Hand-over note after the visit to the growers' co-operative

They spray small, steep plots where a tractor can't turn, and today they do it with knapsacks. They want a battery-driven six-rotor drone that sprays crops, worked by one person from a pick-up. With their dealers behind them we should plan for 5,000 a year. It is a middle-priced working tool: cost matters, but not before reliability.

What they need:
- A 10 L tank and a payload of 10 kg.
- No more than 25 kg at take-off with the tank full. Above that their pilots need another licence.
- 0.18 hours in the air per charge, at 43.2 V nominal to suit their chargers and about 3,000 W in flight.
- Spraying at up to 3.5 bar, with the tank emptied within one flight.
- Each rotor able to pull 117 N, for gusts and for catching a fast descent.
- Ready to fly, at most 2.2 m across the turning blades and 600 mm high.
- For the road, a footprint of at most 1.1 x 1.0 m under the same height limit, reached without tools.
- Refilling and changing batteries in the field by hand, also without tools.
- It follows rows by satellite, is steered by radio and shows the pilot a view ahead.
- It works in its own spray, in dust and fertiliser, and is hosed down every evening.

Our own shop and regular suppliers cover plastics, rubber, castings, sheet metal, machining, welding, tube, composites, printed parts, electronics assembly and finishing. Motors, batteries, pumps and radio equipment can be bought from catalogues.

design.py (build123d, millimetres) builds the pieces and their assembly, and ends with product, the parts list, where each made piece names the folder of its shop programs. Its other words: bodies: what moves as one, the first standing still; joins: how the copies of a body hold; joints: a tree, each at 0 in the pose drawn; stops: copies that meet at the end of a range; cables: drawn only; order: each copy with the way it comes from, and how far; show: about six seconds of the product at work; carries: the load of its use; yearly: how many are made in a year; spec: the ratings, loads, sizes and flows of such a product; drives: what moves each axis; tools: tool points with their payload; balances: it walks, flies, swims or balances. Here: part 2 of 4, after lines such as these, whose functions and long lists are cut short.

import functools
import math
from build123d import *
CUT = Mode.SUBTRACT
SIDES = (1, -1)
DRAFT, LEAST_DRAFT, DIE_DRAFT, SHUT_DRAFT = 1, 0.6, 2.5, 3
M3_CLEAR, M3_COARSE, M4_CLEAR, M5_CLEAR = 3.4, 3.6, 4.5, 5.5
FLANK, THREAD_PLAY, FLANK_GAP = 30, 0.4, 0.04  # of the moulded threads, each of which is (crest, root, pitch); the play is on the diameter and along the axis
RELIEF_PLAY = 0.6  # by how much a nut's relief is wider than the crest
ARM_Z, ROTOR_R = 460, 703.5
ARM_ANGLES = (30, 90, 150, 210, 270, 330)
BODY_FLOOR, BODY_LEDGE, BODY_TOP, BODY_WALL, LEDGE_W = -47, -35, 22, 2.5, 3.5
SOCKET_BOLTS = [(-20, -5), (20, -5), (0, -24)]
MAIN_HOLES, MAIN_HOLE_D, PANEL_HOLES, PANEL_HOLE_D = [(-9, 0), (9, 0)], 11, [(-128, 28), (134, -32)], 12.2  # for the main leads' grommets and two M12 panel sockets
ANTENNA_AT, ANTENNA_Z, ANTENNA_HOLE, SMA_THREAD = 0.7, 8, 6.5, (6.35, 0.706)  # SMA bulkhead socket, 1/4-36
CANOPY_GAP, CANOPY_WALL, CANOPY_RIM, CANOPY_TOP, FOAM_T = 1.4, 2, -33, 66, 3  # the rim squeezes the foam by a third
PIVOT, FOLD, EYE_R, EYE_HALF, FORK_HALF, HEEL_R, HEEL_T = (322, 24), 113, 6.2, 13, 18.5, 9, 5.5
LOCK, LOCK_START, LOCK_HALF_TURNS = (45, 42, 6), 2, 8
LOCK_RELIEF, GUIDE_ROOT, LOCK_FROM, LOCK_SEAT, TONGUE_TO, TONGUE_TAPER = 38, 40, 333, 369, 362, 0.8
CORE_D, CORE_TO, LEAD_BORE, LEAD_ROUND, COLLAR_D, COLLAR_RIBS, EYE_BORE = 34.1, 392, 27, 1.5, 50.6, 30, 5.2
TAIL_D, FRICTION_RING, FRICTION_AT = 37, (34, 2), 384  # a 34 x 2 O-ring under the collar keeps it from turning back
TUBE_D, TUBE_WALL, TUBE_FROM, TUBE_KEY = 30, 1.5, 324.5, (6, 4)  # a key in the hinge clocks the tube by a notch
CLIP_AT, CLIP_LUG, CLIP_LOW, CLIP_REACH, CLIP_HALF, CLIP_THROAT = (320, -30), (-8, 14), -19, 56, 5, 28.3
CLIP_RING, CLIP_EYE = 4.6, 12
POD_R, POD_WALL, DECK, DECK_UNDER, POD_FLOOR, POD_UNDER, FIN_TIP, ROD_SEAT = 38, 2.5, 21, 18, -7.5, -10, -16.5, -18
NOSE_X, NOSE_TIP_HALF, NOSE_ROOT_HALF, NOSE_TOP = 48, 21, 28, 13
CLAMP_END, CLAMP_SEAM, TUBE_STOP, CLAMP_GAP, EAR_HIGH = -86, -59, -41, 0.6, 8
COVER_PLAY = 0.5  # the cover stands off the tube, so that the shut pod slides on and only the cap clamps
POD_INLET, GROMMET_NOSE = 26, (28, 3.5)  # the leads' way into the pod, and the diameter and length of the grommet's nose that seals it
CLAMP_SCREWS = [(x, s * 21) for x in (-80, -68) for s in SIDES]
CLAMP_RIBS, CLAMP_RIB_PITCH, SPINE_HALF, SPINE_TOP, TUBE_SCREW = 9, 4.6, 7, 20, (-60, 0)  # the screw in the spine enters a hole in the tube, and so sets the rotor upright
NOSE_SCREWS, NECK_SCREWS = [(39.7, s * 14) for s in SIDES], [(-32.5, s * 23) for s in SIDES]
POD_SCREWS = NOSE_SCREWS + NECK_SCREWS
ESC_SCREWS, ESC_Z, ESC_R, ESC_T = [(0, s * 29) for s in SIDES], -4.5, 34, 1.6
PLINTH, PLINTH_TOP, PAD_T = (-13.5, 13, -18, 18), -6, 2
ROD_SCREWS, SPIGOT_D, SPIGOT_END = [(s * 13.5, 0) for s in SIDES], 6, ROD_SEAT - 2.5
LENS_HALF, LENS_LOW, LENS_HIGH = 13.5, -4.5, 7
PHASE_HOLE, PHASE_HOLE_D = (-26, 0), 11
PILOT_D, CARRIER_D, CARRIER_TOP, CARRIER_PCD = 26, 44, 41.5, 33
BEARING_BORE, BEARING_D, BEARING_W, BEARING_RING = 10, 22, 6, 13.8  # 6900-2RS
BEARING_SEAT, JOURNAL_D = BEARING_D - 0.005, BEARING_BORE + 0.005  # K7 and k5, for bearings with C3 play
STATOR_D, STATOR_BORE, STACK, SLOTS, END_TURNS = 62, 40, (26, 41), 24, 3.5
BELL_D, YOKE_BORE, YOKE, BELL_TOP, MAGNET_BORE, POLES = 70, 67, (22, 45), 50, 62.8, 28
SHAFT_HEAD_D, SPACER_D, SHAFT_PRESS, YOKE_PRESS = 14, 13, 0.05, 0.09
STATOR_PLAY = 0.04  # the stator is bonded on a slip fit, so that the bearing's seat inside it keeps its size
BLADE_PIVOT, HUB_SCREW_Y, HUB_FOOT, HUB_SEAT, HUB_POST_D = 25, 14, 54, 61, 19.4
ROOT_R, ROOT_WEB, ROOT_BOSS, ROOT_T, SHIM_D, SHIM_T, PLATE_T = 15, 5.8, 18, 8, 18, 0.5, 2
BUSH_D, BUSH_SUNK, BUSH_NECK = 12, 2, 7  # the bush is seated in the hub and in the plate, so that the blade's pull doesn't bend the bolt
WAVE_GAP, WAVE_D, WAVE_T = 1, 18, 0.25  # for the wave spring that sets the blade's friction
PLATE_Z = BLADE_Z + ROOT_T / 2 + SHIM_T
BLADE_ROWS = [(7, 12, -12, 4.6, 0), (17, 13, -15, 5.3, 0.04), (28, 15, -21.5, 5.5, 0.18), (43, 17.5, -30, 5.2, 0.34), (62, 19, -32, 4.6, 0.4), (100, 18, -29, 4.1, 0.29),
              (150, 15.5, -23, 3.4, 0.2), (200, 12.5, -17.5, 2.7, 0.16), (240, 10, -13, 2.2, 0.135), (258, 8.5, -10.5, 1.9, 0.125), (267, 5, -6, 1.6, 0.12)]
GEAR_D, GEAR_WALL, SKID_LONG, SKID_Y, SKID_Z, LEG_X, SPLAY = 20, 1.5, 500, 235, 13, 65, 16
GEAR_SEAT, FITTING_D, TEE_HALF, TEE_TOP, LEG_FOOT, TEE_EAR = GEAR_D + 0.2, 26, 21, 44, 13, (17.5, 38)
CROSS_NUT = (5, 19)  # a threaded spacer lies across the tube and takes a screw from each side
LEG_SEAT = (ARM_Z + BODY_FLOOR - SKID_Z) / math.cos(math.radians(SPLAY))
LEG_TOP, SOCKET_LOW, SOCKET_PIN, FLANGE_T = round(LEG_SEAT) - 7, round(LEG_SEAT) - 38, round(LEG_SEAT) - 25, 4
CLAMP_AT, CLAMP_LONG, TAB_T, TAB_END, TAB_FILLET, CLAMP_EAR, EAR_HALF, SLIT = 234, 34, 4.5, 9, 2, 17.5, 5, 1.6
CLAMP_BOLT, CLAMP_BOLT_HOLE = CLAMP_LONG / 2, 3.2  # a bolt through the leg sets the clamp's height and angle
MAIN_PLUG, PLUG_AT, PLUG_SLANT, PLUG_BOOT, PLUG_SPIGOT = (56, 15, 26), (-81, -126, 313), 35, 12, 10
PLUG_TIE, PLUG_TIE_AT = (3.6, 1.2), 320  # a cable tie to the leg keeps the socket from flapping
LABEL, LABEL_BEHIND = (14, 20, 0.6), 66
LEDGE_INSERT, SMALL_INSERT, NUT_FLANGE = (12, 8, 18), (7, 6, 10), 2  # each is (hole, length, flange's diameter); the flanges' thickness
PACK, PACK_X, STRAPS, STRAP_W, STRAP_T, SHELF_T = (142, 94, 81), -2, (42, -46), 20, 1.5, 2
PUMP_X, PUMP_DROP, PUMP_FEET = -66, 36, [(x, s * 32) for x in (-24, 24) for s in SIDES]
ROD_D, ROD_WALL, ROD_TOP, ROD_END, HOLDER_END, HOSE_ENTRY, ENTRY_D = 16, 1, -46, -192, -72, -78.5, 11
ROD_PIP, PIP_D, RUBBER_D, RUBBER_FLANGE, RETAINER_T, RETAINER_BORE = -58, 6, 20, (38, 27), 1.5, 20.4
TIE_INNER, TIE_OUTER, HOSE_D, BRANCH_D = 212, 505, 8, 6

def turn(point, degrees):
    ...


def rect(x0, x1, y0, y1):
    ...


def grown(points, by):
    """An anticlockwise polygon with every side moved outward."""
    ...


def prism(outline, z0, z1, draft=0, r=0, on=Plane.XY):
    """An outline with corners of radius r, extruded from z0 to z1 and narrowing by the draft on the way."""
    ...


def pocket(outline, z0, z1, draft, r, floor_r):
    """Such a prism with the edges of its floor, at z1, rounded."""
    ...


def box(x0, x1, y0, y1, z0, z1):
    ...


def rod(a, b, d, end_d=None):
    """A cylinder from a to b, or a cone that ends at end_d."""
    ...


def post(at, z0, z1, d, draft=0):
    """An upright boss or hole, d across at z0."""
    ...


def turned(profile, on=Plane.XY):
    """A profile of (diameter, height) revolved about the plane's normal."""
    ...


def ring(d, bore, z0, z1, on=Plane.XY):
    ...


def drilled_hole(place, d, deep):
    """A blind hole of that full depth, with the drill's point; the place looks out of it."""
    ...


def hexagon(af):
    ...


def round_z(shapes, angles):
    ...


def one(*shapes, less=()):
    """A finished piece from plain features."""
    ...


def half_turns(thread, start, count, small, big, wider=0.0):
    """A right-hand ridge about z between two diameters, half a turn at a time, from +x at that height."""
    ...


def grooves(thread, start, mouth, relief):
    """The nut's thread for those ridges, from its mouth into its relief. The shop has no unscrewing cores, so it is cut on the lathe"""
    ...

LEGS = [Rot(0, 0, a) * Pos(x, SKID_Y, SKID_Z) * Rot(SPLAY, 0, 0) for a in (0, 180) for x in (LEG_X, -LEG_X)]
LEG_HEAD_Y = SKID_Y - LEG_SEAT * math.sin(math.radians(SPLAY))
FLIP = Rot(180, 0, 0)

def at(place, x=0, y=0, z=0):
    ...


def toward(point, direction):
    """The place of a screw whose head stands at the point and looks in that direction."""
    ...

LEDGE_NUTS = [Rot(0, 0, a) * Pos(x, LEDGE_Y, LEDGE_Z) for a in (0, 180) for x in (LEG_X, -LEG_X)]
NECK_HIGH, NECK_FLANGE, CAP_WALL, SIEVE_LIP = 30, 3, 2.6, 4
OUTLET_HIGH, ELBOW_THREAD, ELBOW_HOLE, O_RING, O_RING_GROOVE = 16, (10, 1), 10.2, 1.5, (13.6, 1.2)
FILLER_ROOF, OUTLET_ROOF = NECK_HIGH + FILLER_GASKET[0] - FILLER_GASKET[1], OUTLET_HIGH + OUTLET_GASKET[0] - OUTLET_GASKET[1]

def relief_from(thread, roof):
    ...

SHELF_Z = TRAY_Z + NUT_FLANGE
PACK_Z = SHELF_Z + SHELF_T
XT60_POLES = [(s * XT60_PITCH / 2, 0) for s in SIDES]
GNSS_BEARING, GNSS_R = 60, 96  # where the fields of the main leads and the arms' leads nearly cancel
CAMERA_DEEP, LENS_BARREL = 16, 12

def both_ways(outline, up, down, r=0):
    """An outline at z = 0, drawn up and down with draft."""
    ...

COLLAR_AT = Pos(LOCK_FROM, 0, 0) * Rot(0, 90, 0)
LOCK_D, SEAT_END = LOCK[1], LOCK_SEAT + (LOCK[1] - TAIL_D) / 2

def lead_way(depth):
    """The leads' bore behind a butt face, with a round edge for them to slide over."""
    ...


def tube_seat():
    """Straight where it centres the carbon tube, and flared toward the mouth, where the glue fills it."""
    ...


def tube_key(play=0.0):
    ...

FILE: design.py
def make_outer_hinge(drilled=True):
    """The half-shell runs back to the butt face and carries the eye, whose heel is the stop of the fold. The carbon tube is bonded in.
    Its thread is thinner than the tongue's and only guides the collar, which so pulls on the tongue and presses this half home by its cone."""
    px, py = PIVOT
    heel = [turn(p, 180 - FOLD) for p in ((0, 0), (0, -HEEL_T), (HEEL_R + 1, 1 - HEEL_T), (HEEL_R + 1, 0))]
    root, cord = FRICTION_RING
    with BuildPart() as part:
        add(turned([(0, px), (LOCK_RELIEF, px), (LOCK_RELIEF, LOCK_FROM - 1), (GUIDE_ROOT, LOCK_FROM), (GUIDE_ROOT, TONGUE_TO + 1.5), (LOCK_D, TONGUE_TO + 2.5), (LOCK_D, LOCK_SEAT),
                    (TAIL_D, SEAT_END), (TAIL_D, CORE_TO - 1), (TAIL_D - 2, CORE_TO), (0, CORE_TO)], Plane.YZ))
        add([COLLAR_AT * r for r in half_turns(LOCK, LOCK_START, LOCK_HALF_TURNS, GUIDE_ROOT - 0.6, LOCK[0], -2 * THREAD_PLAY)[2::2]])
        add([box(px, TONGUE_TO + 0.3, -30, -1.3, -30, 30), ring(TAIL_D + 2, root, FRICTION_AT - 0.7 * cord, FRICTION_AT + 0.7 * cord, Plane.YZ)], mode=CUT)
        add(turned([(0, px), (CORE_D, px), (CORE_D + TONGUE_TAPER, TONGUE_TO + 1), (0, TONGUE_TO + 1)], Plane.YZ))
        add([post(PIVOT, 0, s * EYE_HALF, 2 * EYE_R, DRAFT) for s in SIDES] + both_ways(rect(px + 0.1, px + 4.6, 8, py), EYE_HALF, -EYE_HALF)
            + both_ways([(px + x, py + y) for x, y in heel], EYE_HALF, -EYE_HALF))
        add([tube_seat(), lead_way(TUBE_FROM - px)], mode=CUT)
        add(tube_key())
        add([post(PIVOT, -30, 30, EYE_BORE)] if drilled else [post(PIVOT, s * EYE_HALF, 0, EYE_BORE - 0.4, DRAFT) for s in SIDES], mode=CUT)
    return part.part


COLLAR_SEAT, COLLAR_LONG = LOCK_SEAT - LOCK_FROM, CORE_TO - LOCK_FROM
COLLAR_ROOF = COLLAR_SEAT + 0.3


def make_lock_collar(cut=True):
    """From its mouth along z."""
    big, small, relief, tail = LOCK[0] + RELIEF_PLAY, LOCK_D + THREAD_PLAY, relief_from(LOCK, COLLAR_ROOF), TAIL_D + 0.7
    with BuildPart() as part:
        add(turned([(small, 0), (COLLAR_D + 0.6, 0), (COLLAR_D - 0.2, COLLAR_SEAT + 1), (COLLAR_D - 6.2, COLLAR_SEAT + 5.5), (COLLAR_D - 6.6, COLLAR_LONG - 1), (COLLAR_D - 8.2, COLLAR_LONG),
                    (tail - 0.4, COLLAR_LONG), (tail, COLLAR_SEAT + (LOCK_D - tail) / 2), (LOCK_D - 2 * (COLLAR_ROOF - COLLAR_SEAT), COLLAR_ROOF), (big, COLLAR_ROOF), (big, relief), (small, relief)]))
        add(round_z([prism(rect(COLLAR_D / 2 - 1.5, COLLAR_D / 2 + 1.1, -1.1, 1.1), 0, COLLAR_SEAT - 3, LEAST_DRAFT)], [360 * k / COLLAR_RIBS for k in range(COLLAR_RIBS)]))
        for turn_of_thread in grooves(LOCK, LOCK_START, 0, relief) * cut:
            add(turn_of_thread, mode=CUT)
    return part.part


def make_transport_clip():
    """Flat in x and y, with its pivot on the y axis and y = 0 on the arm's axis; the C snaps over the neighbour's 30 mm tube and holds it with about 45 N."""
    top = CLIP_LUG[0]
    truss = [(3, CLIP_LOW + 0.5), (CLIP_REACH - 20, CLIP_LOW + 0.5), (CLIP_REACH - 9, -15), (CLIP_REACH - 17, -1), (CLIP_REACH - 26, top - 0.5), (3, top - 0.5)]
    window = [(6, CLIP_LOW + 3.4), (CLIP_REACH - 20.5, CLIP_LOW + 3.4), (CLIP_REACH - 14, -13.8), (CLIP_REACH - 19.6, -6.4), (CLIP_REACH - 25, top - 3.4), (6, top - 3.4)]
    mouth = [(0, CLIP_THROAT / 2), (6, CLIP_THROAT / 2), (8.2, 15.5), (8.2, 20), (25, 20)]
    with BuildSketch() as jaws:
        Polygon(*truss, align=None)
        with Locations((CLIP_REACH, 0)):
            Circle(TUBE_D / 2 + 0.1 + CLIP_RING)
        with Locations((CLIP_REACH, 0)):
            Circle(TUBE_D / 2 + 0.1, mode=CUT)
        Polygon(*[(CLIP_REACH + x, -y) for x, y in mouth], *[(CLIP_REACH + x, y) for x, y in mouth[::-1]], align=None, mode=CUT)
    with BuildPart() as part:
        extrude(jaws.sketch, CLIP_HALF, taper=DRAFT)
        add(prism(window, CLIP_HALF, 0, DRAFT, 1), mode=CUT)
        mirror(about=Plane.XY)
        add(rod((0, CLIP_LOW, 0), (0, top, 0), CLIP_EYE))
        add(rod((0, CLIP_LOW - 1, 0), (0, top + 1, 0), 4.2), mode=CUT)
    return part.part


# ======== Pod
NOSE = [(18, -NOSE_ROOT_HALF), (NOSE_X, -NOSE_TIP_HALF), (NOSE_X, NOSE_TIP_HALF), (18, NOSE_ROOT_HALF)]
NECK = [(CLAMP_END + 1.5, -25.5), (-63, -25.5), (-56, -21), (-42, -21), (-25, -27.5), (-25, 27.5), (-42, 21), (-56, 21), (-63, 25.5), (CLAMP_END + 1.5, 25.5)]


def clamp_half(side):
    """Half of the ribbed tube clamp, above or below z = 0."""
    d = TUBE_D + 2 * POD_WALL
    ribs = [p for x in (CLAMP_END + 5 + k * CLAMP_RIB_PITCH for k in range(CLAMP_RIBS)) for p in ((d, x - 1.3), (d + 4, x - 0.7), (d + 4, x + 0.7), (d, x + 1.3))]
    pipe = turned([(0, CLAMP_END - 1), (d, CLAMP_END + 0.8), *ribs, (d, -30), (0, -28)], Plane.YZ)
    ears = [post(p, 0, side * EAR_HIGH, 7.6, DIE_DRAFT) for p in CLAMP_SCREWS]
    return one(pipe, prism(NECK, 0, side * 3.5, 3, 3), *ears, less=[box(-100, 0, -40, 40, 0, -side * 40)])


def pod_ways(play=0):
    """What both halves leave open: the tube's seat and the slit beside it, the way of the leads, and the lamp's window."""
    seat = TUBE_D + play
    return [turned([(0, CLAMP_END - 3), (TUBE_D + 1.6, CLAMP_END - 3), (TUBE_D + 1.6, CLAMP_END), (seat, CLAMP_END + 1.2), (seat, TUBE_STOP), (POD_INLET, TUBE_STOP + 0.3), (POD_INLET, -32.8), (0, -31.5)], Plane.YZ),
            box(CLAMP_END - 3, CLAMP_SEAM + 0.4, -40, 40, -CLAMP_GAP, CLAMP_GAP),
            prism([(-LENS_HALF - 0.5, 0), (-LENS_HALF - 0.1, LENS_LOW - 0.1), (LENS_HALF + 0.1, LENS_LOW - 0.1), (LENS_HALF + 0.5, 0), (LENS_HALF + 0.1, LENS_HIGH + 0.1), (-LENS_HALF - 0.1, LENS_HIGH + 0.1)],
                  NOSE_X - 4, NOSE_X + 3, on=Plane.YZ)]


def pod_tub(end, nose_end, less=0.0):
    """The round base and the lamp's nose from z = 0, smaller all round by less."""
    s, d = math.copysign(1, end), 2 * (POD_R - less)
    edge = 2.5 - less / 2
    top = d - 2 * (abs(end) - edge) * math.tan(math.radians(DIE_DRAFT))
    return [turned([(0, 0), (d, 0), (top, end - s * edge), (top - 2 * edge, end), (0, end)]), prism(grown(NOSE, -less), 0, nose_end, DIE_DRAFT, 4.5 - less)]


CARRIER_SCREWS = [turn((CARRIER_PCD / 2, 0), a) for a in (45, 135, 225, 315)]


def make_pod_housing(cast=False):
    with BuildPart() as part:
        add(pod_tub(DECK, NOSE_TOP) + [clamp_half(1)] + [post(p, 0, NOSE_TOP - 1, 8, DIE_DRAFT) for p in NECK_SCREWS])
        add(prism(rect(CLAMP_END + 2.5, 3 - POD_R, -SPINE_HALF, SPINE_HALF), TUBE_D / 2 - 1, SPINE_TOP, DIE_DRAFT, 2))
        add(pod_tub(DECK_UNDER, NOSE_TOP - POD_WALL, POD_WALL), mode=CUT)
        add([post(p, NOSE_TOP - 1, 0, 7.6, DIE_DRAFT) for p in NOSE_SCREWS])
        add(pod_ways() + [post(PHASE_HOLE, DECK_UNDER - 1, DECK + 1, PHASE_HOLE_D, 5), post((0, 0), DECK_UNDER - 1, DECK + 1, PILOT_D - 0.8 * cast, 5 * cast)], mode=CUT)
        if not cast:
            add([post(p, -1, DECK + 1, M3_CLEAR) for p in CLAMP_SCREWS + CARRIER_SCREWS] + [drilled_hole(Pos(*p, 0) * FLIP, 3, 9) for p in POD_SCREWS] + [post(TUBE_SCREW, 0, SPINE_TOP, 4)], mode=CUT)
    return part.part


def clamp_part(side):
    """The lower half of the tube's seat, before or behind the seam."""
    with BuildPart() as part:
        add(clamp_half(-1))
        split(bisect_by=Plane(origin=(CLAMP_SEAM + side * 0.2, 0, 0), z_dir=(side, 0, math.tan(math.radians(DIE_DRAFT)))))
    return part.part


def make_clamp_cap(cast=False):
    with BuildPart() as part:
        add(clamp_part(-1))
        add(pod_ways() + [post(p, 1, -EAR_HIGH - 1, 3) for p in CLAMP_SCREWS if not cast], mode=CUT)
    return part.part


def make_pod_cover(cast=False):
    with BuildPart() as part:
        add(pod_tub(POD_UNDER, POD_UNDER) + [clamp_part(1)] + [post(p, 0, POD_UNDER, 8, DIE_DRAFT) for p in NECK_SCREWS])
        fin = prism([(9, -1.4), (POD_R - 3, -1.4), (POD_R - 3, 1.4), (9, 1.4)], POD_UNDER + 1, FIN_TIP, 4)
        add(round_z([fin], (0, 45, 90, 135, 225, 270, 315)) + round_z([prism(rect(19, POD_R - 3, -1.4, 1.4), POD_UNDER + 1, FIN_TIP, 4)], [22.5 + 45 * k for k in (0, 1, 2, 5, 6, 7)]))
        add(round_z([prism(rect(POD_R - 10, POD_R - 3, -1.1, 1.1), POD_UNDER + 1, FIN_TIP, 4)], [s * (11.25 + 22.5 * k) for k in range(6) for s in SIDES]))
        add([post(p, POD_UNDER + 1, ROD_SEAT, 7.6, DIE_DRAFT) for p in ROD_SCREWS] + [post(p, POD_UNDER + 1, FIN_TIP, 7, DIE_DRAFT) for p in ESC_SCREWS]
            + [post(p, ROD_SEAT, SPIGOT_END, SPIGOT_D + 0.2, DIE_DRAFT) for p in ROD_SCREWS] + [turned([(15, POD_UNDER + 1), (22, POD_UNDER + 1), (21, ROD_SEAT), (16.4, ROD_SEAT)])])
        add(pod_tub(POD_FLOOR, POD_FLOOR, POD_WALL), mode=CUT)
        add([post(p, POD_FLOOR - 1, 0, 7.6, DIE_DRAFT) for p in NOSE_SCREWS] + [post(p, POD_FLOOR - 1, ESC_Z, 6.4, 5) for p in ESC_SCREWS] + [prism(grown(rect(*PLINTH), 0.2), POD_FLOOR - 1, PLINTH_TOP, 5, 1)])
        add(pod_ways(COVER_PLAY), mode=CUT)
        if not cast:
            add([post(p, 1, POD_UNDER - 1, M3_CLEAR) for p in POD_SCREWS]
                + [drilled_hole(Pos(*p, SPIGOT_END) * FLIP, 3, 9) for p in ROD_SCREWS] + [drilled_hole(Pos(*p, ESC_Z), 2.5, 7) for p in ESC_SCREWS], mode=CUT)
    return part.part


LENS_AT, LENS_FLANGE = Plane(origin=(43.6, 0, 0), x_dir=(0, 1, 0), z_dir=(1, 0, 0)).location, 1.4


def make_lens():
    """Its flange lies between the nose's wall and the screw posts."""
    face = rect(-LENS_HALF + 0.1, LENS_HALF - 0.1, LENS_LOW + 0.1, LENS_HIGH - 0.1)
    with BuildPart() as part:
        add([prism(grown(face, 1.8), 0, LENS_FLANGE, 3, 1), prism(face, 0, 6.5, 3, 1.5)])
        add(pocket(grown(face, -1.6), 0, 4.9, 3, 1.5, 0.8), mode=CUT)
    return part.part


WIRES, GROMMET_WAYS, BUNDLE = [(6.5, 8.5), (-6.5, 8.5), (6.5, -1)], [(3.4, 7.6), (-3.4, 7.6), (6.5, -1)], [(2.1, 1), (-2.1, 1), (0, -1.7)]  # y and z of an arm's leads: in the pod, in its grommet and in their sleeve
POWER_D, SIGNAL_D, MAIN_D, SLEEVING_D = 4, 2.5, 8, 10
ESC_TONGUE, ESC_INLET, ESC_SIGNAL, ESC_PHASES = (42, 8), -20, -29, [(26, y) for y in (-8, 0, 8)]


def make_motor_controller():
    with BuildPart() as part:
        with BuildSketch():
            Circle(ESC_R)
            Polygon(*rect(0, ESC_TONGUE[0], -ESC_TONGUE[1], ESC_TONGUE[1]), align=None)
            with Locations(*ESC_SCREWS):
                Circle(2.7 / 2, mode=CUT)
            with Locations(*ESC_PHASES, *[(ESC_INLET, y) for y, _ in WIRES[:2]]):
                Circle(3.75 / 2, mode=CUT)
        extrude(amount=ESC_T)
    return part.part


UPPER_BEARING = CARRIER_TOP - BEARING_W
CARRIER_OUTSIDE = [(PILOT_D - 1, DECK_UNDER), (PILOT_D - 0.04, DECK_UNDER + 0.5), (PILOT_D - 0.04, DECK), (CARRIER_D, DECK), (CARRIER_D, STACK[0]),
                   (STATOR_BORE - STATOR_PLAY, STACK[0]), (STATOR_BORE - STATOR_PLAY, CARRIER_TOP - 0.5), (STATOR_BORE - 1, CARRIER_TOP)]
CARRIER_WAIST, CARRIER_POCKETS, POCKET_D = 19, [turn((15.5, 0), a) for a in range(0, 360, 90)], 6


def make_stator_carrier():
    with BuildPart() as part:
        add(turned(CARRIER_OUTSIDE + [(BEARING_D + 0.8, CARRIER_TOP), (BEARING_SEAT, CARRIER_TOP - 0.4), (BEARING_SEAT, UPPER_BEARING), (CARRIER_WAIST, UPPER_BEARING),
                                      (CARRIER_WAIST, DECK_UNDER + BEARING_W), (BEARING_SEAT, DECK_UNDER + BEARING_W), (BEARING_SEAT, DECK_UNDER + 0.4), (BEARING_D + 0.8, DECK_UNDER)]))
        add([drilled_hole(Pos(*p, DECK) * FLIP, 3, 9) for p in CARRIER_SCREWS] + [drilled_hole(Pos(*p, CARRIER_TOP), POCKET_D, 17) for p in CARRIER_POCKETS], mode=CUT)
    return part.part


SPACER_LONG, SPACER_BORE = UPPER_BEARING - DECK_UNDER - BEARING_W, BEARING_BORE + 0.2


def make_bearing_spacer():
    """Between the inner rings, so that the shaft's screw doesn't load the balls"""
    return one(ring(SPACER_D, SPACER_BORE, 0, SPACER_LONG))


def make_rotor_yoke():
    return one(turned([(YOKE_BORE, YOKE[0]), (BELL_D - 0.6, YOKE[0]), (BELL_D, YOKE[0] + 0.3), (BELL_D, YOKE[1]), (YOKE_BORE + 0.6, YOKE[1]), (YOKE_BORE, YOKE[1] - 0.3)]))


BELL_SPIGOT, BELL_WEB, BELL_HUB = 42, 47.2, (37, 43)
HUB_SCREWS = [(0, s * HUB_SCREW_Y) for s in SIDES]
FAN_BLADES, FAN_LOW, FAN_VENT = 12, 45.2, 8


def bell_vents(reach=BELL_D / 2 + 1):
    """The ribs under the cap draw air up through the winding, and throw it out of these slots."""
    return round_z([prism(rect(YOKE_BORE / 2 - 5, reach, -FAN_VENT / 2, FAN_VENT / 2), BELL_SPIGOT - 1, BELL_WEB, DIE_DRAFT)], [360 * (k + 0.5) / FAN_BLADES for k in range(FAN_BLADES)])


def make_bell_cap(stock=0.0):
    """With stock: as it is cast."""
    spigot, bore = YOKE_BORE + YOKE_PRESS + 2 * stock, BEARING_BORE - 2 * stock
    with BuildPart() as part:
        add(turned([(bore - 2 * stock, BELL_TOP), (BELL_D - 3.2, BELL_TOP), (BELL_D - 0.2, BELL_TOP - 1.5), (BELL_D, YOKE[1] - stock), (spigot, YOKE[1] - stock), (spigot - stock, BELL_SPIGOT + 0.5),
                    (spigot - 1, BELL_SPIGOT), (YOKE_BORE - 4, BELL_SPIGOT), (YOKE_BORE - 4.6, BELL_WEB - 0.8), (YOKE_BORE - 6.4, BELL_WEB), (BELL_HUB[0] + 3, BELL_WEB), BELL_HUB,
                    (BEARING_RING + 0.4, BELL_HUB[1]), (BEARING_RING - 0.4 - stock / 2, CARRIER_TOP - stock), (bore, CARRIER_TOP - stock)]))
        add(round_z([prism(rect(BELL_HUB[0] / 2, YOKE_BORE / 2 - 1, -1, 1), BELL_WEB + 0.5, FAN_LOW, 5)], [360 * k / FAN_BLADES for k in range(FAN_BLADES)]))
        add(bell_vents(), mode=CUT)
        if not stock:
            add([post(p, 40, 51, 4) for p in HUB_SCREWS], mode=CUT)
    return part.part


SHAFT_END = DECK_UNDER + 0.2
SHAFT = [(BEARING_BORE - 1, SHAFT_END), (JOURNAL_D, SHAFT_END + 0.5), (JOURNAL_D, CARRIER_TOP + 0.5), (BEARING_BORE + SHAFT_PRESS, CARRIER_TOP + 1), (BEARING_BORE + SHAFT_PRESS, BELL_TOP),
         (SHAFT_HEAD_D, BELL_TOP), (SHAFT_HEAD_D, BELL_TOP + 2), (SHAFT_HEAD_D - 1, BELL_TOP + 2.5)]


def make_rotor_shaft():
    with BuildPart() as part:
        add(turned([(0, SHAFT_END), *SHAFT, (0, SHAFT[-1][1])]))
        add(drilled_hole(Pos(0, 0, SHAFT_END) * FLIP, 4, 11), mode=CUT)
    return part.part


# ======== Propeller
PIVOTS = [(s * BLADE_PIVOT, 0) for s in SIDES]


def make_hub(cast=False):
    with BuildPart() as part:
        add([prism(rect(-BLADE_PIVOT, BLADE_PIVOT, -7, 7), BELL_TOP, HUB_FOOT, 3), prism(rect(-6, 6, -HUB_SCREW_Y - 5.5, HUB_SCREW_Y + 5.5), BELL_TOP, HUB_FOOT, 3, 5.5),
             prism(rect(-BLADE_PIVOT, BLADE_PIVOT, -2.5, 2.5), BELL_TOP, HUB_SEAT - 1, DIE_DRAFT)])
        add([post(p, BELL_TOP, HUB_SEAT, HUB_POST_D, DIE_DRAFT) for p in PIVOTS] + [post((0, 0), BELL_TOP, PLATE_Z - 0.2, 19.8, 1.5)])
        add(post((0, 0), BELL_TOP, PLATE_Z, SHAFT_HEAD_D - 0.6, DRAFT), mode=CUT)
        if cast:
            add([post(p, HUB_SEAT, BELL_TOP, 3.9, DRAFT) for p in PIVOTS] + [post(p, HUB_SEAT, HUB_SEAT - BUSH_SUNK + 0.3, BUSH_D - 0.8, 5) for p in PIVOTS], mode=CUT)
        else:
            add([post((0, 0), BELL_TOP, PLATE_Z, SHAFT_HEAD_D + 0.05)] + [post(p, BELL_TOP, HUB_FOOT, M4_CLEAR) for p in HUB_SCREWS], mode=CUT)
            add([s for p in PIVOTS for s in (post(p, BELL_TOP, HUB_SEAT, 5), post(p, HUB_SEAT - BUSH_SUNK, HUB_SEAT, BUSH_D))], mode=CUT)
    return part.part


HUB_PLATE, HUB_PLATE_EYE, HUB_PLATE_SLOT, HUB_PLATE_HOLE = (2 * BLADE_PIVOT + 18, 18), 5, (9, 15, 6), BUSH_NECK + 0.1


def make_hub_plate():
    with BuildPart() as part:
        with BuildSketch():
            SlotOverall(*HUB_PLATE)
            Circle(HUB_PLATE_EYE / 2, mode=CUT)
            with Locations(*PIVOTS):
                Circle(HUB_PLATE_HOLE / 2, mode=CUT)
            with Locations(*[(s * sum(HUB_PLATE_SLOT[:2]) / 2, 0) for s in SIDES]):
                SlotCenterToCenter(HUB_PLATE_SLOT[1] - HUB_PLATE_SLOT[0], HUB_PLATE_SLOT[2], mode=CUT)
        extrude(amount=PLATE_T)
    return part.part


BUSH_LONG, BUSH_BORE = PLATE_Z - HUB_SEAT + BUSH_SUNK, 5.1
BUSH = [(BUSH_NECK - 0.6, BUSH_LONG + PLATE_T - 0.2), (BUSH_NECK, BUSH_LONG + PLATE_T - 0.5), (BUSH_NECK, BUSH_LONG), (BUSH_D - 0.04, BUSH_LONG), (BUSH_D - 0.04, 0)]


def make_blade_bush():
    return one(turned(BUSH + [(BUSH_BORE, 0), (BUSH_BORE, BUSH[0][1])]))


def camber(row, u):
    """The point of a blade section's mean line at u of the chord from the leading edge."""
    span, lead, trail, _, slope = row
    y = lead + (trail - lead) * u
    return y, slope * y + 0.1 * (lead - trail) * min(span / 60, 1) * u * (1 - u)


def aerofoil(row, hand):
    us = (0.03, 0.12, 0.3, 0.55, 0.8, 1)
    halves = [0.5 * u + row[3] * 1.3 * math.sqrt(u) * (1 - u) for u in us]
    upper, lower = ([(row[0], hand * camber(row, u)[0], camber(row, u)[1] + s * h) for u, h in zip(us, halves)] for s in SIDES)
    points = upper[::-1] + [(row[0], hand * row[1], camber(row, 0)[1])] + lower
    return Wire([Edge.make_spline([Vector(p) for p in points], parameters=[0, 2, 4, 6, 7.6, 8.6, 9.4, 10.2, 11.2, 12.8, 14.8, 16.8, 18.8]), Edge.make_line(points[-1], points[0])])


def blade(hand):
    with BuildPart() as part:
        add(Solid.make_loft([aerofoil(row, hand) for row in BLADE_ROWS]))
        eye = [(2 * ROOT_R, ROOT_WEB / 2 - 0.8), (2 * ROOT_R - 1, ROOT_WEB / 2), (ROOT_BOSS + 1, ROOT_WEB / 2), (ROOT_BOSS, ROOT_T / 2), (0, ROOT_T / 2)]
        add(turned(eye + [(d, -z) for d, z in eye[::-1]]))
        add(post((0, 0), -5, 5, BUSH_D + 0.1), mode=CUT)
    return part.part


def make_blade_ccw():
    return blade(1)


def make_blade_cw():
    return blade(-1)


# ======== Landing gear
def cross_hole(d, z, x=0):
    return rod((x, -20, z), (x, 20, z), d)


def make_leg():
    return one(ring(GEAR_D, GEAR_D - 2 * GEAR_WALL, LEG_FOOT, LEG_TOP), less=[cross_hole(CROSS_NUT[0] + 0.1, SOCKET_PIN), Rot(0, 0, 90) * cross_hole(CLAMP_BOLT_HOLE, CLAMP_AT + CLAMP_BOLT)])


def make_skid():
    return one(ring(GEAR_D, GEAR_D - 2 * GEAR_WALL, -SKID_LONG / 2, SKID_LONG / 2, Plane.YZ), less=[cross_hole(CROSS_NUT[0] + 0.1, 0, s * LEG_X) for s in SIDES])


SCREW_PAD = FITTING_D / 2 + 0.5
ALONG_Y = Plane(origin=(0, 0, 0), x_dir=(-1, 0, 0), z_dir=(0, 1, 0))


def leg_seat():
    return [post((0, 0), LEG_FOOT, TEE_TOP, GEAR_SEAT), post((0, 0), LEG_FOOT, 0, GEAR_D - 2, DRAFT)]


def make_skid_tee():
    ear_x, ear_z = TEE_EAR
    with BuildPart() as part:
        add([rod((-TEE_HALF, 0, 0), (TEE_HALF, 0, 0), FITTING_D), post((0, 0), 0, TEE_TOP, FITTING_D)])
        add([prism([(-TEE_HALF + 1, 11), (TEE_HALF - 1, 11), (12, 28), (-12, 28)], 0, s * 1.5, 5, on=ALONG_Y) for s in SIDES])
        add([prism(rect(-ear_x - 4.5, -9, ear_z - 5, TEE_TOP), 0, s * EAR_HALF, 2, 2, ALONG_Y) for s in SIDES] + [rod((0, 0, 0), (0, s * SCREW_PAD, 0), 10, 7.5) for s in SIDES])
        add([rod((-30, 0, 0), (30, 0, 0), GEAR_SEAT), *leg_seat(), box(0, 30, -SLIT / 2, SLIT / 2, ear_z - 8, 50)], mode=CUT)
        add([cross_hole(M3_CLEAR, 0), cross_hole(M3_CLEAR, ear_z, ear_x)], mode=CUT)
    return part.part


SOCKET_FACE = Plane(origin=(0, 0, LEG_SEAT), x_dir=(1, 0, 0), z_dir=(0, math.sin(math.radians(SPLAY)), math.cos(math.radians(SPLAY))))
SOCKET_HOLES = [SOCKET_FACE.location * Pos(x, y + round(LEG_HEAD_Y) - LEG_HEAD_Y, 0) for x, y in SOCKET_BOLTS]


def gear_screw(z, side):
    """The place of a screw's head on a leg, at that height; the socket's pad has draft."""
    return toward((0, side * (SCREW_PAD + (z > TEE_TOP) * (0.42 - (LEG_SEAT - z) * math.tan(math.radians(LEAST_DRAFT)))), z), (0, side, 0))

def make_leg_socket(drilled=True):
    with BuildPart() as part:
        add(prism([(-26, 2), (-26, -12), (-5, -31), (5, -31), (26, -12), (26, 2), (11, 14.5), (-11, 14.5)], LEG_SEAT + 15, LEG_SEAT - 15, DRAFT, 4))
        split(bisect_by=SOCKET_FACE.offset(-FLANGE_T))
        add([post((0, 0), LEG_SEAT + 5, SOCKET_LOW, FITTING_D + 1, LEAST_DRAFT), prism(rect(-4.2, 4.2, -SCREW_PAD - 0.45, SCREW_PAD + 0.45), LEG_SEAT + 5, SOCKET_LOW, LEAST_DRAFT)])
        split(bisect_by=SOCKET_FACE, keep=Keep.BOTTOM)
        add([post((0, 0), SOCKET_LOW, LEG_TOP, GEAR_SEAT), post((0, 0), LEG_SEAT + 6, LEG_TOP - 1, GEAR_D - 2, 2)], mode=CUT)
        if drilled:
            add([cross_hole(M3_CLEAR, SOCKET_PIN)] + [p * post((0, 0), 1, -FLANGE_T - 1, M4_CLEAR) for p in SOCKET_HOLES], mode=CUT)
    return part.part


def leg_collar(long):
    """A slit collar on a leg from z = 0, with ears on its outer side: what is added, and what is cut."""
    ears = [prism(rect(9, CLAMP_EAR + 4.5, long / 2 - 6, long / 2 + 6), 0, s * EAR_HALF, 2, 3, Plane.YZ) for s in SIDES]
    return ([post((0, 0), 0, long, FITTING_D - 1), *ears],
            [post((0, 0), -1, long + 1, GEAR_SEAT), box(-SLIT / 2, SLIT / 2, 0, 30, -1, long + 1), rod((-9, CLAMP_EAR, long / 2), (9, CLAMP_EAR, long / 2), M3_CLEAR)])


TAB = (LEGS[0] * Pos(0, 0, CLAMP_AT)).inverse() * LEDGE_NUTS[0] * Pos(0, 0, NUT_FLANGE)  # in the clamp's frame: level, on the tank's insert
TAB_TIP = at(TAB, 0, -TAB_END, TAB_T / 2)[1]


def tab_rib(root, tip):
    """A rib from the collar at that height, which runs out on the tab at tip."""
    _, y, z = at(TAB, *tip)
    middle = at(TAB, 0, 30, TAB_T / 2)[2]
    return prism(rect(-1.6, 1.6, y, -11), middle + math.copysign(10, middle - root), root, DRAFT) & prism([(-11, root), (y, z), at(TAB, 0, tip[1], TAB_T / 2)[1:], (-11, middle)], -2, 2, on=Plane.YZ)


def make_tank_clamp(drilled=True):
    collar, cuts = leg_collar(CLAMP_LONG)
    with BuildPart() as part:
        add([collar[0], TAB * box(-20, 20, -20, 70, 0, TAB_T)])
        fillet(part.edges().filter_by(GeomType.ELLIPSE), TAB_FILLET)
        add(prism([(-11, 4), (-9.5, TAB_TIP), (9.5, TAB_TIP), (11, 4)], -1, 2 * CLAMP_LONG, r=9), mode=Mode.INTERSECT)
        add(collar + [tab_rib(CLAMP_LONG, (0, 6, TAB_T)), tab_rib(2, (0, 16, 0))])
        add([rod((0, 0, CLAMP_BOLT), (s * SCREW_PAD, 0, CLAMP_BOLT), 10, 7.5) for s in SIDES])
        add(cuts + [Rot(0, 0, 90) * cross_hole(CLAMP_BOLT_HOLE, CLAMP_BOLT)] + [TAB * post((0, 0), -1, TAB_T + 1, M5_CLEAR)] * drilled, mode=CUT)
    return part.part


# ======== Drop rods
def make_rod_holder():
    """Rubber, so that the rod gives way when it strikes the crop. It is stretched over the rod, and two pips catch in the rod's cross hole"""
    with BuildPart() as part:
        add([prism(rect(*[s * size / 2 for size in RUBBER_FLANGE for s in (-1, 1)]), ROD_SEAT, ROD_SEAT - 3, 3, 12), post((0, 0), ROD_SEAT, HOLDER_END, RUBBER_D)])
        add([post((0, 0), HOLDER_END - 1, ROD_TOP, ROD_D - 0.8), post((0, 0), ROD_TOP - 1, ROD_SEAT + 1, ROD_D - 5)] + [post(p, ROD_SEAT + 1, ROD_SEAT - 4, SPIGOT_D + 0.2) for p in ROD_SCREWS], mode=CUT)
        add([rod((0, s * (ROD_D / 2 + 0.5), ROD_PIP), (0, s * (ROD_D / 2 - ROD_WALL - 0.2), ROD_PIP), PIP_D, PIP_D - 2) for s in SIDES])
    return part.part


def make_holder_plate():
    """Screwed down on the cover's two spigots, it squeezes the rubber flange by a sixth"""
    with BuildPart() as part:
        with BuildSketch():
            SlotOverall(*RUBBER_FLANGE)
            Circle(RETAINER_BORE / 2, mode=CUT)
            with Locations(*ROD_SCREWS):
                Circle(M3_CLEAR / 2, mode=CUT)
        extrude(amount=RETAINER_T)
    return part.part


def make_drop_rod():
    return one(ring(ROD_D, ROD_D - 2 * ROD_WALL, ROD_END, ROD_TOP), less=[rod((0, 0, HOSE_ENTRY), (-20, 0, HOSE_ENTRY), ENTRY_D), cross_hole(PIP_D, ROD_PIP)])


# ======== Bought parts
def key_socket(af, z0, z1):
    return prism(hexagon(af), z0, z1)


def shank(d, long):
    return [(0, -long), (0.77 * d, -long), (d, 0.12 * d - long), (d, 0)]


def button_screw(d, long):
    return one(turned(shank(d, long) + [(1.9 * d, 0), (1.9 * d, 0.08 * d), (1.55 * d, 0.33 * d), (0.9 * d, 0.55 * d), (0, 0.55 * d)]), less=[key_socket(0.63 * d, 0.2 * d, d)])


def cap_screw(d, long):
    head = {2.5: 4.5, 3: 5.5, 4: 7, 5: 8.5}[d]
    return one(turned(shank(d, long) + [(head, 0), (head, 0.9 * d), (0.9 * head, d), (0, d)]), less=[key_socket(0.8 * d, 0.45 * d, d + 1)])


def tapping_screw(d, long):
    return one(turned([(0, -long), (0.6, -long), (d, 0.8 * d - long), (d, 0), (1.9 * d, 0), (1.9 * d, 0.48 * d), (1.24 * d, 0.83 * d), (0, 0.83 * d)]),
               less=round_z([box(-0.5 * d, 0.5 * d, -0.3, 0.3, 0.4 * d, d)], (0, 90)))


def lock_nut(d):
    af, flats, high = {3: (5.5, 2.4, 4), 4: (7, 3.2, 5), 5: (8, 4.7, 6.2)}[d]
    return one(prism(hexagon(af), 0, flats), rod((0, 0, flats), (0, 0, high), 0.94 * af, 0.8 * af), less=[post((0, 0), -1, 9, d)])


def heat_insert(d, size):
    return one(ring(size[0], d, -size[1], 0))


def tank_insert(d, size):
    """z = 0 is the tank's wall, which melts into the two grooves. The knurl on the three bands is drawn plain, at the size of the hole"""
    hole, deep, flange = size
    grooves = [p for z in (-2 * deep / 3, -deep / 3) for p in ((hole, z - 0.4), (hole - 1.2, z - 0.4), (hole - 1.2, z + 0.4), (hole, z + 0.4))]
    return one(turned([(0, -deep), (hole - 1, -deep), (hole, 0.5 - deep), *grooves, (hole, 0), (flange, 0), (flange, NUT_FLANGE), (d, NUT_FLANGE), (d, 1 - deep), (0, 1 - deep)]))


def make_wave_spring():
    """Three waves, drawn a little into the shim that they press on."""
    def section(degrees):
        z = (WAVE_GAP + 0.1 - WAVE_T) * (1 - math.cos(math.radians(3 * degrees))) / 2
        return Wire.make_polygon([(*turn((r, 0), degrees), h) for r, h in rect(BUSH_D / 2 + 0.25, WAVE_D / 2, z, z + WAVE_T)])
    return one(*round_z([Solid.make_loft([section(a) for a in range(0, 121, 20)], ruled=True)], (0, 120, 240)))


def make_carbon_tube():
    return one(ring(TUBE_D, TUBE_D - 2 * TUBE_WALL, TUBE_FROM, ROTOR_R + TUBE_STOP, Plane.YZ), less=[tube_key(0.05), Pos(ROTOR_R, 0, 0) * post(TUBE_SCREW, 0, TUBE_D, 4.1)])


def stator_teeth():
    r = STATOR_D / 2
    tooth = prism([(21, -1.4), (r - 1.4, -1.4), (r - 1.4, -3.1), (r - 0.17, -3.1), (r, 0), (r - 0.17, 3.1), (r - 1.4, 3.1), (r - 1.4, 1.4), (21, 1.4)], *STACK)
    return round_z([tooth], [360 * k / SLOTS for k in range(SLOTS)])


def make_stator_core():
    return one(ring(STATOR_BORE + 6, STATOR_BORE, *STACK), *stator_teeth())


def make_stator_winding():
    low, high = STACK[0] - END_TURNS, STACK[1] + END_TURNS
    coils = turned([(46, low + 1), (48, low), (56, low), (58.6, low + 1.5), (58.6, high - 1.5), (56, high), (48, high), (46, high - 1)])
    return one(coils, less=round_z([box(20, 32, -1.4, 1.4, *STACK), Rot(0, 0, 180 / SLOTS) * box(20, 32, -0.25, 0.25, low + 1.8, high + 1)], [360 * k / SLOTS for k in range(SLOTS)]))


def make_magnet_ring():
    gaps = round_z([box(0, YOKE_BORE / 2 - 0.7, -0.5, 0.5, 0, 50)], [360 * k / POLES for k in range(POLES)])
    return one(ring(YOKE_BORE - 0.06, MAGNET_BORE, STACK[0] - 0.5, STACK[1] + 0.5), less=gaps)


def make_bearing_inner():
    return one(ring(BEARING_RING, BEARING_BORE, 0, BEARING_W))


def make_bearing_outer():
    bore = BEARING_RING + 0.2
    return one(turned([(bore, 0.3), (18.2, 0.3), (18.2, 0), (BEARING_D, 0), (BEARING_D, BEARING_W), (18.2, BEARING_W), (18.2, BEARING_W - 0.3), (bore, BEARING_W - 0.3)]))


def make_lead_grommet():
    """Pressed into the tube's end, it grips the leads, which are laid into it through slits; its holes are drawn as they stretch them. Its tapered nose shuts the pod's inlet."""
    d, long = GROMMET_NOSE
    nose = rod((TUBE_STOP, 0, 0), (TUBE_STOP + long, 0, 0), d, POD_INLET - 0.5)
    return one(rod((TUBE_STOP - 8, 0, 0), (TUBE_STOP, 0, 0), TUBE_D - 2 * TUBE_WALL + 1.9), nose, less=[rod((-60, y, z), (-30, y, z), d + 0.05) for (y, z), d in zip(GROMMET_WAYS, (POWER_D, POWER_D, SIGNAL_D))])


PHASE_D, PHASE_WAYS = 2.8, [(PHASE_HOLE[0] + x, y) for x, y in (turn((2.3, 0), a) for a in (-60, 180, 60))]


def make_phase_grommet():
    return one(post(PHASE_HOLE, DECK_UNDER - 1.5, DECK_UNDER, PHASE_HOLE_D + 3), post(PHASE_HOLE, DECK_UNDER, DECK, PHASE_HOLE_D + 0.4, 5), less=[post(p, 0, DECK + 1, PHASE_D + 0.05) for p in PHASE_WAYS])


ESC_TOP, PHASE_PLUG_HALF, PHASE_PLUG_TOP = ESC_Z + ESC_T, 3.7, 11
PHASE_PLUG = [(ESC_PHASES[0][0] + x, y) for x, y in ((-PHASE_PLUG_HALF, -11.8), (PHASE_PLUG_HALF, -11.8), (PHASE_PLUG_HALF, 9.8), (PHASE_PLUG_HALF - 2, 11.8), (-PHASE_PLUG_HALF, 11.8))]


def make_phase_socket():
    return one(prism(PHASE_PLUG, ESC_TOP, ESC_TOP + 2), prism(grown(PHASE_PLUG, -1), ESC_TOP, ESC_TOP + 7))


def make_phase_plug():
    return one(prism(PHASE_PLUG, ESC_TOP + 2, PHASE_PLUG_TOP), less=[prism(grown(PHASE_PLUG, -1 - GRIP / 2), ESC_TOP, ESC_TOP + 7)])


def make_grommet():
    """Its bore is drawn as the lead stretches it."""
    bore = MAIN_D + 0.05
    return one(turned([(bore, -1.5), (14, -1.5), (14, 0), (MAIN_HOLE_D, 0), (MAIN_HOLE_D, BODY_WALL), (14, BODY_WALL), (14, BODY_WALL + 1.5), (bore, BODY_WALL + 1.5)]))


PANEL_THREAD, PANEL_BARREL, PANEL_BACK, PANEL_ELBOW = (12, 1), -13, 14, (26, 0, -20)
T_CODED, A_CODED, CONTACT_LONG = (1.5, 5.8), (1, 5), 5  # M12 to IEC 61076-2, as (pin, pitch circle): the pump's and the flow meter's plugs fit only their own sockets


def contacts(coding, play=0.0):
    pin, circle = coding
    return round_z([post((circle / 2, 0), PANEL_BARREL, PANEL_BARREL + CONTACT_LONG + 5 * play, pin + play)], range(45, 360, 90))


def make_panel_socket(coding):
    """z = 0 is the floor's underside; the flange lies inside, on its seal."""
    d = PANEL_THREAD[0]
    return one(turned([(0, PANEL_BARREL), (d, PANEL_BARREL), (d, BODY_WALL), (17, BODY_WALL), (17, BODY_WALL + 3), (11, BODY_WALL + 3), (11, PANEL_BACK), (0, PANEL_BACK)]), less=contacts(coding, 0.1))


def make_panel_plug(coding):
    shell = one(post((0, 0), -4, PANEL_ELBOW[2] - 6, 15), rod((0, 0, PANEL_ELBOW[2]), PANEL_ELBOW, 11, 9), less=[post((0, 0), 0, PANEL_BARREL, PANEL_THREAD[0])])
    return one(shell, *contacts(coding))


def thin_nut(af, d, high):
    return one(prism(hexagon(af), 0, high), less=[post((0, 0), -1, high + 1, d)])


XT60 = [(-7.8, -1.6), (-5, -4), (7.8, -4), (7.8, 4), (-5, 4), (-7.8, 1.6)]  # the chamfered end is minus
XT60_SEAT, XT60_TOP, GRIP = 8, 24, 0.08  # GRIP: by how much a plug or a push-fit collet is tight


def make_xt60_socket():
    return one(prism(XT60, 0, XT60_SEAT), prism(grown(XT60, -1), 0, XT60_SEAT + 7.5), less=[post(p, XT60_SEAT, 20, 3.5) for p in XT60_POLES])


def make_xt60_plug():
    return one(prism(XT60, XT60_SEAT, XT60_TOP), less=[prism(grown(XT60, -1 - GRIP / 2), 0, XT60_SEAT + 7.5)])


def make_xt60_cap():
    return one(prism(XT60, XT60_SEAT, XT60_SEAT + 9), less=[prism(grown(XT60, -1.3), 0, XT60_SEAT + 7.5)])


def module(long, wide, high, sockets):
    """A cased unit on its foam pad, with keyed sockets in its top."""
    return one(prism(rect(-long / 2, long / 2, -wide / 2, wide / 2), 0, high, r=3), less=[box(x - 2.2, x + 2.2, y - 2.2, y + 2.2, high - 1, high + 1) for x, y in sockets])


MOTOR_PORT_R = 18
CONTROLLER = (58, 42, 18, [turn((MOTOR_PORT_R, 0), a) for a in ARM_ANGLES] + [(x, y) for x in (-24, 24) for y in (-6, 0, 6)])
POWER_MODULE, RECEIVER, GNSS = (28, 26, 14, [(8, 7), (8, 1), (-6, -6)]), (28, 42, 14, [(6, 10), (-6, 14), (0, -14)]), (50, 15)
POWER_MODULE_AT, RECEIVER_AT, GNSS_AT = (-96, 0), (-128, -16), turn((GNSS_R, 0), GNSS_BEARING)


def make_gnss():
    d, high = GNSS
    return one(turned([(0, 0), (d, 0), (d, high - 5), (d - 10, high), (0, high)]))


def make_camera():
    return one(box(-9.5, 9.5, -9.5, 9.5, 3, CAMERA_DEEP), post((0, 0), CAMERA_DEEP, CAMERA_DEEP + 6, LENS_BARREL))


SMA_LONG, SMA_BACK = 8, -9


def make_antenna_socket():
    """z = 0 is the canopy's outer face."""
    return one(post((0, 0), -CANOPY_WALL, SMA_LONG, SMA_THREAD[0]), prism(hexagon(8), -CANOPY_WALL, -CANOPY_WALL - 2), post((0, 0), SMA_BACK, -CANOPY_WALL, 5))


def make_antenna():
    """A whip with a knuckle, folded down."""
    return one(post((0, 0), 3, 17, 9), rod((0, 0, 12.6), (0, -26, 12.6), 8.4), rod((0, -26, 12.6), (0, -112, 12.6), 9.6, 8.4), less=[post((0, 0), 0, SMA_LONG, SMA_THREAD[0])])


PACK_SOCKET, PACK_PLUG_IN, PACK_PLUG_OUT, POLE_HALF = Plane(origin=(-PACK[0] / 2, 0, 61), x_dir=(0, -1, 0), z_dir=(-1, 0, 0)), 8, 22, 7.5
PACK_PLUG = [(-15, -7.5), (11, -7.5), (15, -3.5), (15, 3.5), (11, 7.5), (-15, 7.5)]


def make_battery_pack():
    """With its keyed power socket and its balance socket in the rear face"""
    with BuildPart() as part:
        Box(*PACK, align=(Align.CENTER, Align.CENTER, Align.MIN))
        fillet(part.edges(), 4)
        add([prism(grown(PACK_PLUG, -GRIP / 2), 1, -PACK_PLUG_IN, on=PACK_SOCKET), prism(rect(20, 39, -2.5, 2.5), 1, -6, on=PACK_SOCKET)], mode=CUT)
    return part.part


def make_pack_plug():
    return one(prism(PACK_PLUG, -PACK_PLUG_IN, PACK_PLUG_OUT, on=PACK_SOCKET))


def strap(tail):
    y, top = PACK[1], PACK_Z + PACK[2]
    loop = rect(-y, y, SHELF_Z, top)
    end = [(-y, top - 2), (-118.5, 292), (-152.5, 226), (-154, 226.6), (-119.8, 293), (-y - 1, top)]
    band = [prism(grown(loop, STRAP_T), -STRAP_W / 2, STRAP_W / 2, r=STRAP_T, on=Plane.YZ), box(-STRAP_W / 2 - 2, STRAP_W / 2 + 2, -60, -40, top, top + 4)]
    return one(*band, *[prism(end, -STRAP_W / 2, STRAP_W / 2, on=Plane.YZ)] * tail, less=[prism(loop, -20, 20, on=Plane.YZ)])


MAIN_POLE = MAIN_PLUG[2] / 4 - 0.5


def main_section(grow=0):
    """In y and z; the chamfered edge is minus."""
    y, z = MAIN_PLUG[1] / 2, MAIN_PLUG[2] / 2
    return grown([(-y, -z), (y, -z), (y, z - 3), (y - 3, z), (3 - y, z), (-y, z - 3)], grow)


def main_half(side):
    """A half of the anti-spark pair from the mating face along x, with grip grooves and a boot over its solder cups."""
    long, thick, high = MAIN_PLUG
    boot = long / 2 - PLUG_BOOT
    grips = [box(side * x - 0.7, side * x + 0.7, s * (thick / 2 - 0.5), s * thick, 4 - high / 2, high / 2 - 5) for x in (4, 8, 12) for s in SIDES]
    cups = [rod((side * boot, 0, s * MAIN_POLE), (side * long, 0, s * MAIN_POLE), MAIN_D) for s in SIDES]
    return one(prism(main_section(), 0, side * boot, r=1.5, on=Plane.YZ), prism(main_section(-0.6), side * boot, side * long / 2, 6, 2, Plane.YZ), less=grips + cups)


def make_main_socket():
    return one(main_half(1), less=[prism(main_section(-2 - GRIP / 2), 0, PLUG_SPIGOT + 0.5, on=Plane.YZ)])


def make_main_plug():
    return one(main_half(-1), prism(main_section(-2), 0, PLUG_SPIGOT, on=Plane.YZ))


def make_plug_tie():
    """In the plug's frame: one loop round the socket and one round the leg, with the head between them."""
    (wide, thick), end = PLUG_TIE, MAIN_PLUG[0] / 2 - PLUG_BOOT
    leg = MAIN.inverse() * LEGS[2] * Pos(0, 0, PLUG_TIE_AT)
    return one(prism(main_section(thick), end - wide, end, r=1.5 + thick, on=Plane.YZ), leg * post((0, 0), -wide / 2, wide / 2, GEAR_D + 2 * thick), rod((end - wide / 2, 0, 0), at(leg), 6),
               less=[prism(main_section(), 0, 2 * end, r=1.5, on=Plane.YZ), leg * post((0, 0), -end, end, GEAR_D)])


def make_lead_tag():
    """A flag folded round the plus lead."""
    wide, long, thick = LABEL
    return one(ring(MAIN_D + 2 * thick, MAIN_D + 0.05, -wide / 2, wide / 2, Plane.YZ), Rot(-35, 0, 0) * box(-wide / 2, wide / 2, -thick / 2, thick / 2, -(MAIN_D + thick) / 2, -long))


PUMP_LONG, PUMP_D, PORT_X, PORT_Z, BARB_D, BARB_END, BORE_D = 123, 50, 44, -50, 12, 42, 6
PUMP_ROOM = (-52, -8, 34)


def make_pump():
    """z = 0 is the face of its feet; the head with its five screws looks down."""
    x0, x1, z = -PUMP_LONG / 2, PUMP_LONG / 2, -PUMP_DROP
    head = [(0, -26), (x1 - 8, -21), (x1, -13), (x1, 13), (x1 - 8, 21), (0, 26)]
    barb = turned([(0, 15), (BARB_D - 1.5, 15), (BARB_D - 1.5, 30), (BARB_D, 30), (BARB_D - 1.5, 36), (BARB_D, 36), (BARB_D - 1.5, BARB_END), (0, BARB_END)])
    with BuildPart() as part:
        add(turned([(0, x0), (PUMP_D - 6, x0), (PUMP_D, x0 + 3), (PUMP_D, 2), (0, 2)], Plane.YZ.shift_origin((0, 0, z))))
        add([prism(head, -22, -60, r=4), box(-30, 30, -16, 16, -24, 0)] + [prism(rect(x - 6, x + 6, -38, 38), -3, 0, r=5) for x in {x for x, _ in PUMP_FEET}])
        add([Pos(PORT_X, 0, PORT_Z) * Rot(s * 90, 0, 0) * barb for s in SIDES])
        add([prism(rect(10, 24, -15, 15), -60, -65, r=6.5), post((PORT_X + 2, 9), -60, -65, 12)] + [rod((20, s * 9, -60), (PORT_X + 4, s * 9, -60), 9) for s in SIDES])
        screws = [(5, 21), (5, -21), (34, 19), (34, -19), (x1 - 4, 0)]
        add([post(p, -60, -62.4, 5.6, 15) for p in screws])
        add([Pos(*p, 0) * s for p in screws for s in round_z([box(-1.5, 1.5, -0.35, 0.35, -61.2, -63)], (0, 90))], mode=CUT)
        add([post(p, 1, -4, M3_CLEAR) for p in PUMP_FEET] + [rod((PORT_X, -50, PORT_Z), (PORT_X, 50, PORT_Z), BORE_D), rod((PUMP_ROOM[0], 0, z), (PUMP_ROOM[1], 0, z), PUMP_ROOM[2]),
             rod((x0 - 1, 0, z), (24, 0, z), 6.06), rod((10, 0, z), (20, 0, z), 20)], mode=CUT)
    return part.part


def make_pump_rotor():
    z = -PUMP_DROP
    return one(rod((0.5 - PUMP_LONG / 2, 0, z), (23.9, 0, z), 6), rod((PUMP_ROOM[0] + 0.1, 0, z), (PUMP_ROOM[1] - 0.1, 0, z), PUMP_ROOM[2] - 1), rod((11, 0, z + 1.5), (19, 0, z + 1.5), 15))


def push_fit(ports):
    """A push-fit body: each port is (direction, length, the diameter that it takes)."""
    body = [s for w, long, d in ports for s in (rod((0, 0, 0), Vector(w) * (long - 2), d + 5.5), rod((0, 0, 0), Vector(w) * long, d + 4))]
    bores = [s for w, long, d in ports for s in (rod(Vector(w) * -2, Vector(w) * long, BORE_D - 1.5), rod(Vector(w) * (long - 11), Vector(w) * long, d))]
    return one(*body, box(-5, 5, -5, 5, -5, 5), less=bores)


PORT_LONG, ELBOW_LONG, TEE_LONG, METER_LONG = 21, 22, 20, 28


def make_pump_elbow():
    return push_fit([((0, 1, 0), PORT_LONG, BARB_D - GRIP), ((1, 0, 0), ELBOW_LONG, HOSE_D)])


def make_hose_tee():
    return push_fit([((1, 0, 0), TEE_LONG, HOSE_D), ((-1, 0, 0), TEE_LONG, HOSE_D), ((0, 0, -1), TEE_LONG, HOSE_D)])


def make_reducer():
    return one(turned([(HOSE_D, -17), (12, -17), (13, -14), (13, -4), (9, -2), (9, 3), (11, 5), (11, 14), (10, 17), (BRANCH_D, 17), (BRANCH_D, 6), (4, 6), (4, -6), (HOSE_D, -6)]))


OUTLET_BOSS, ELBOW_SHANK = OUTLET_ROOF + CAP_WALL + 4, 12


def make_outlet_elbow():
    """z = 0 bears on the cap's boss."""
    return one(post((0, 0), -ELBOW_SHANK, 0, ELBOW_THREAD[0]), prism(hexagon(16), 0, 4), post((0, 0), 4, 16, 12), rod((0, 0, 11), (-ELBOW_LONG, 0, 11), 13),
               less=[post((0, 0), -ELBOW_SHANK, 13, BORE_D), rod((0, 0, 11), (-30, 0, 11), BORE_D - 1), rod((11 - ELBOW_LONG, 0, 11), (-30, 0, 11), HOSE_D)])


def make_flow_meter():
    return one(rod((-METER_LONG, 0, 0), (METER_LONG, 0, 0), HOSE_D + GRIP), rod((0, -11, 0), (0, 9, 0), 30), box(-6, 6, -15, -11, -8, 8), less=[rod((-40, 0, 0), (40, 0, 0), BORE_D - 1)])


NOZZLE_CAP_Z, NOZZLE_EAR = -226, (13, ROD_END + 9)


def make_nozzle_body():
    """With its clamp for the rod; the knob of the anti-drip valve looks to the tail, and the fan then lies across the flight."""
    x, z = NOZZLE_EAR
    return one(turned([(0, -238), (17, -238), (17, NOZZLE_CAP_Z), (22, NOZZLE_CAP_Z), (22, -223), (18, -222), (18, -198), (20, -196), (20, ROD_END + 15), (0, ROD_END + 15)]),
               rod((9, 0, -210), (-14, 0, -210), 20), rod((-14, 0, -210), (-25, 0, -210), 26, 23), box(7, x + 4, -EAR_HALF, EAR_HALF, z - 4, z + 4),
               less=[box(0, 20, -SLIT / 2, SLIT / 2, ROD_END + 2, ROD_END + 16), rod((x, -9, z), (x, 9, z), M3_CLEAR),
                     post((0, 0), ROD_END, ROD_END + 16, ROD_D), post((0, 0), ROD_END - 10, ROD_END, BRANCH_D), post((0, 0), -240, ROD_END, 4)])


def make_nozzle_cap():
    return one(turned([(17, NOZZLE_CAP_Z), (29, NOZZLE_CAP_Z), (28, -241), (20, -247), (10, -247), (10, -241), (15, -241), (15, -238), (17, -238)]),
               *round_z([post((14, 0), NOZZLE_CAP_Z - 1, -240.5, 7, 4)], range(0, 360, 60)))


def make_nozzle_tip():
    return one(turned([(0, -251), (8, -251), (10, -248), (10, -241), (15, -241), (15, -238), (4, -238), (4, -247), (1, -249), (0, -249)]), less=[prism([(0, -248), (1, -252), (-1, -252)], -6, 6, on=Plane.XZ)])


TIE_DROP, LEG_TIE = 29, 195  # the second is the height of the hose's clip on the front leg
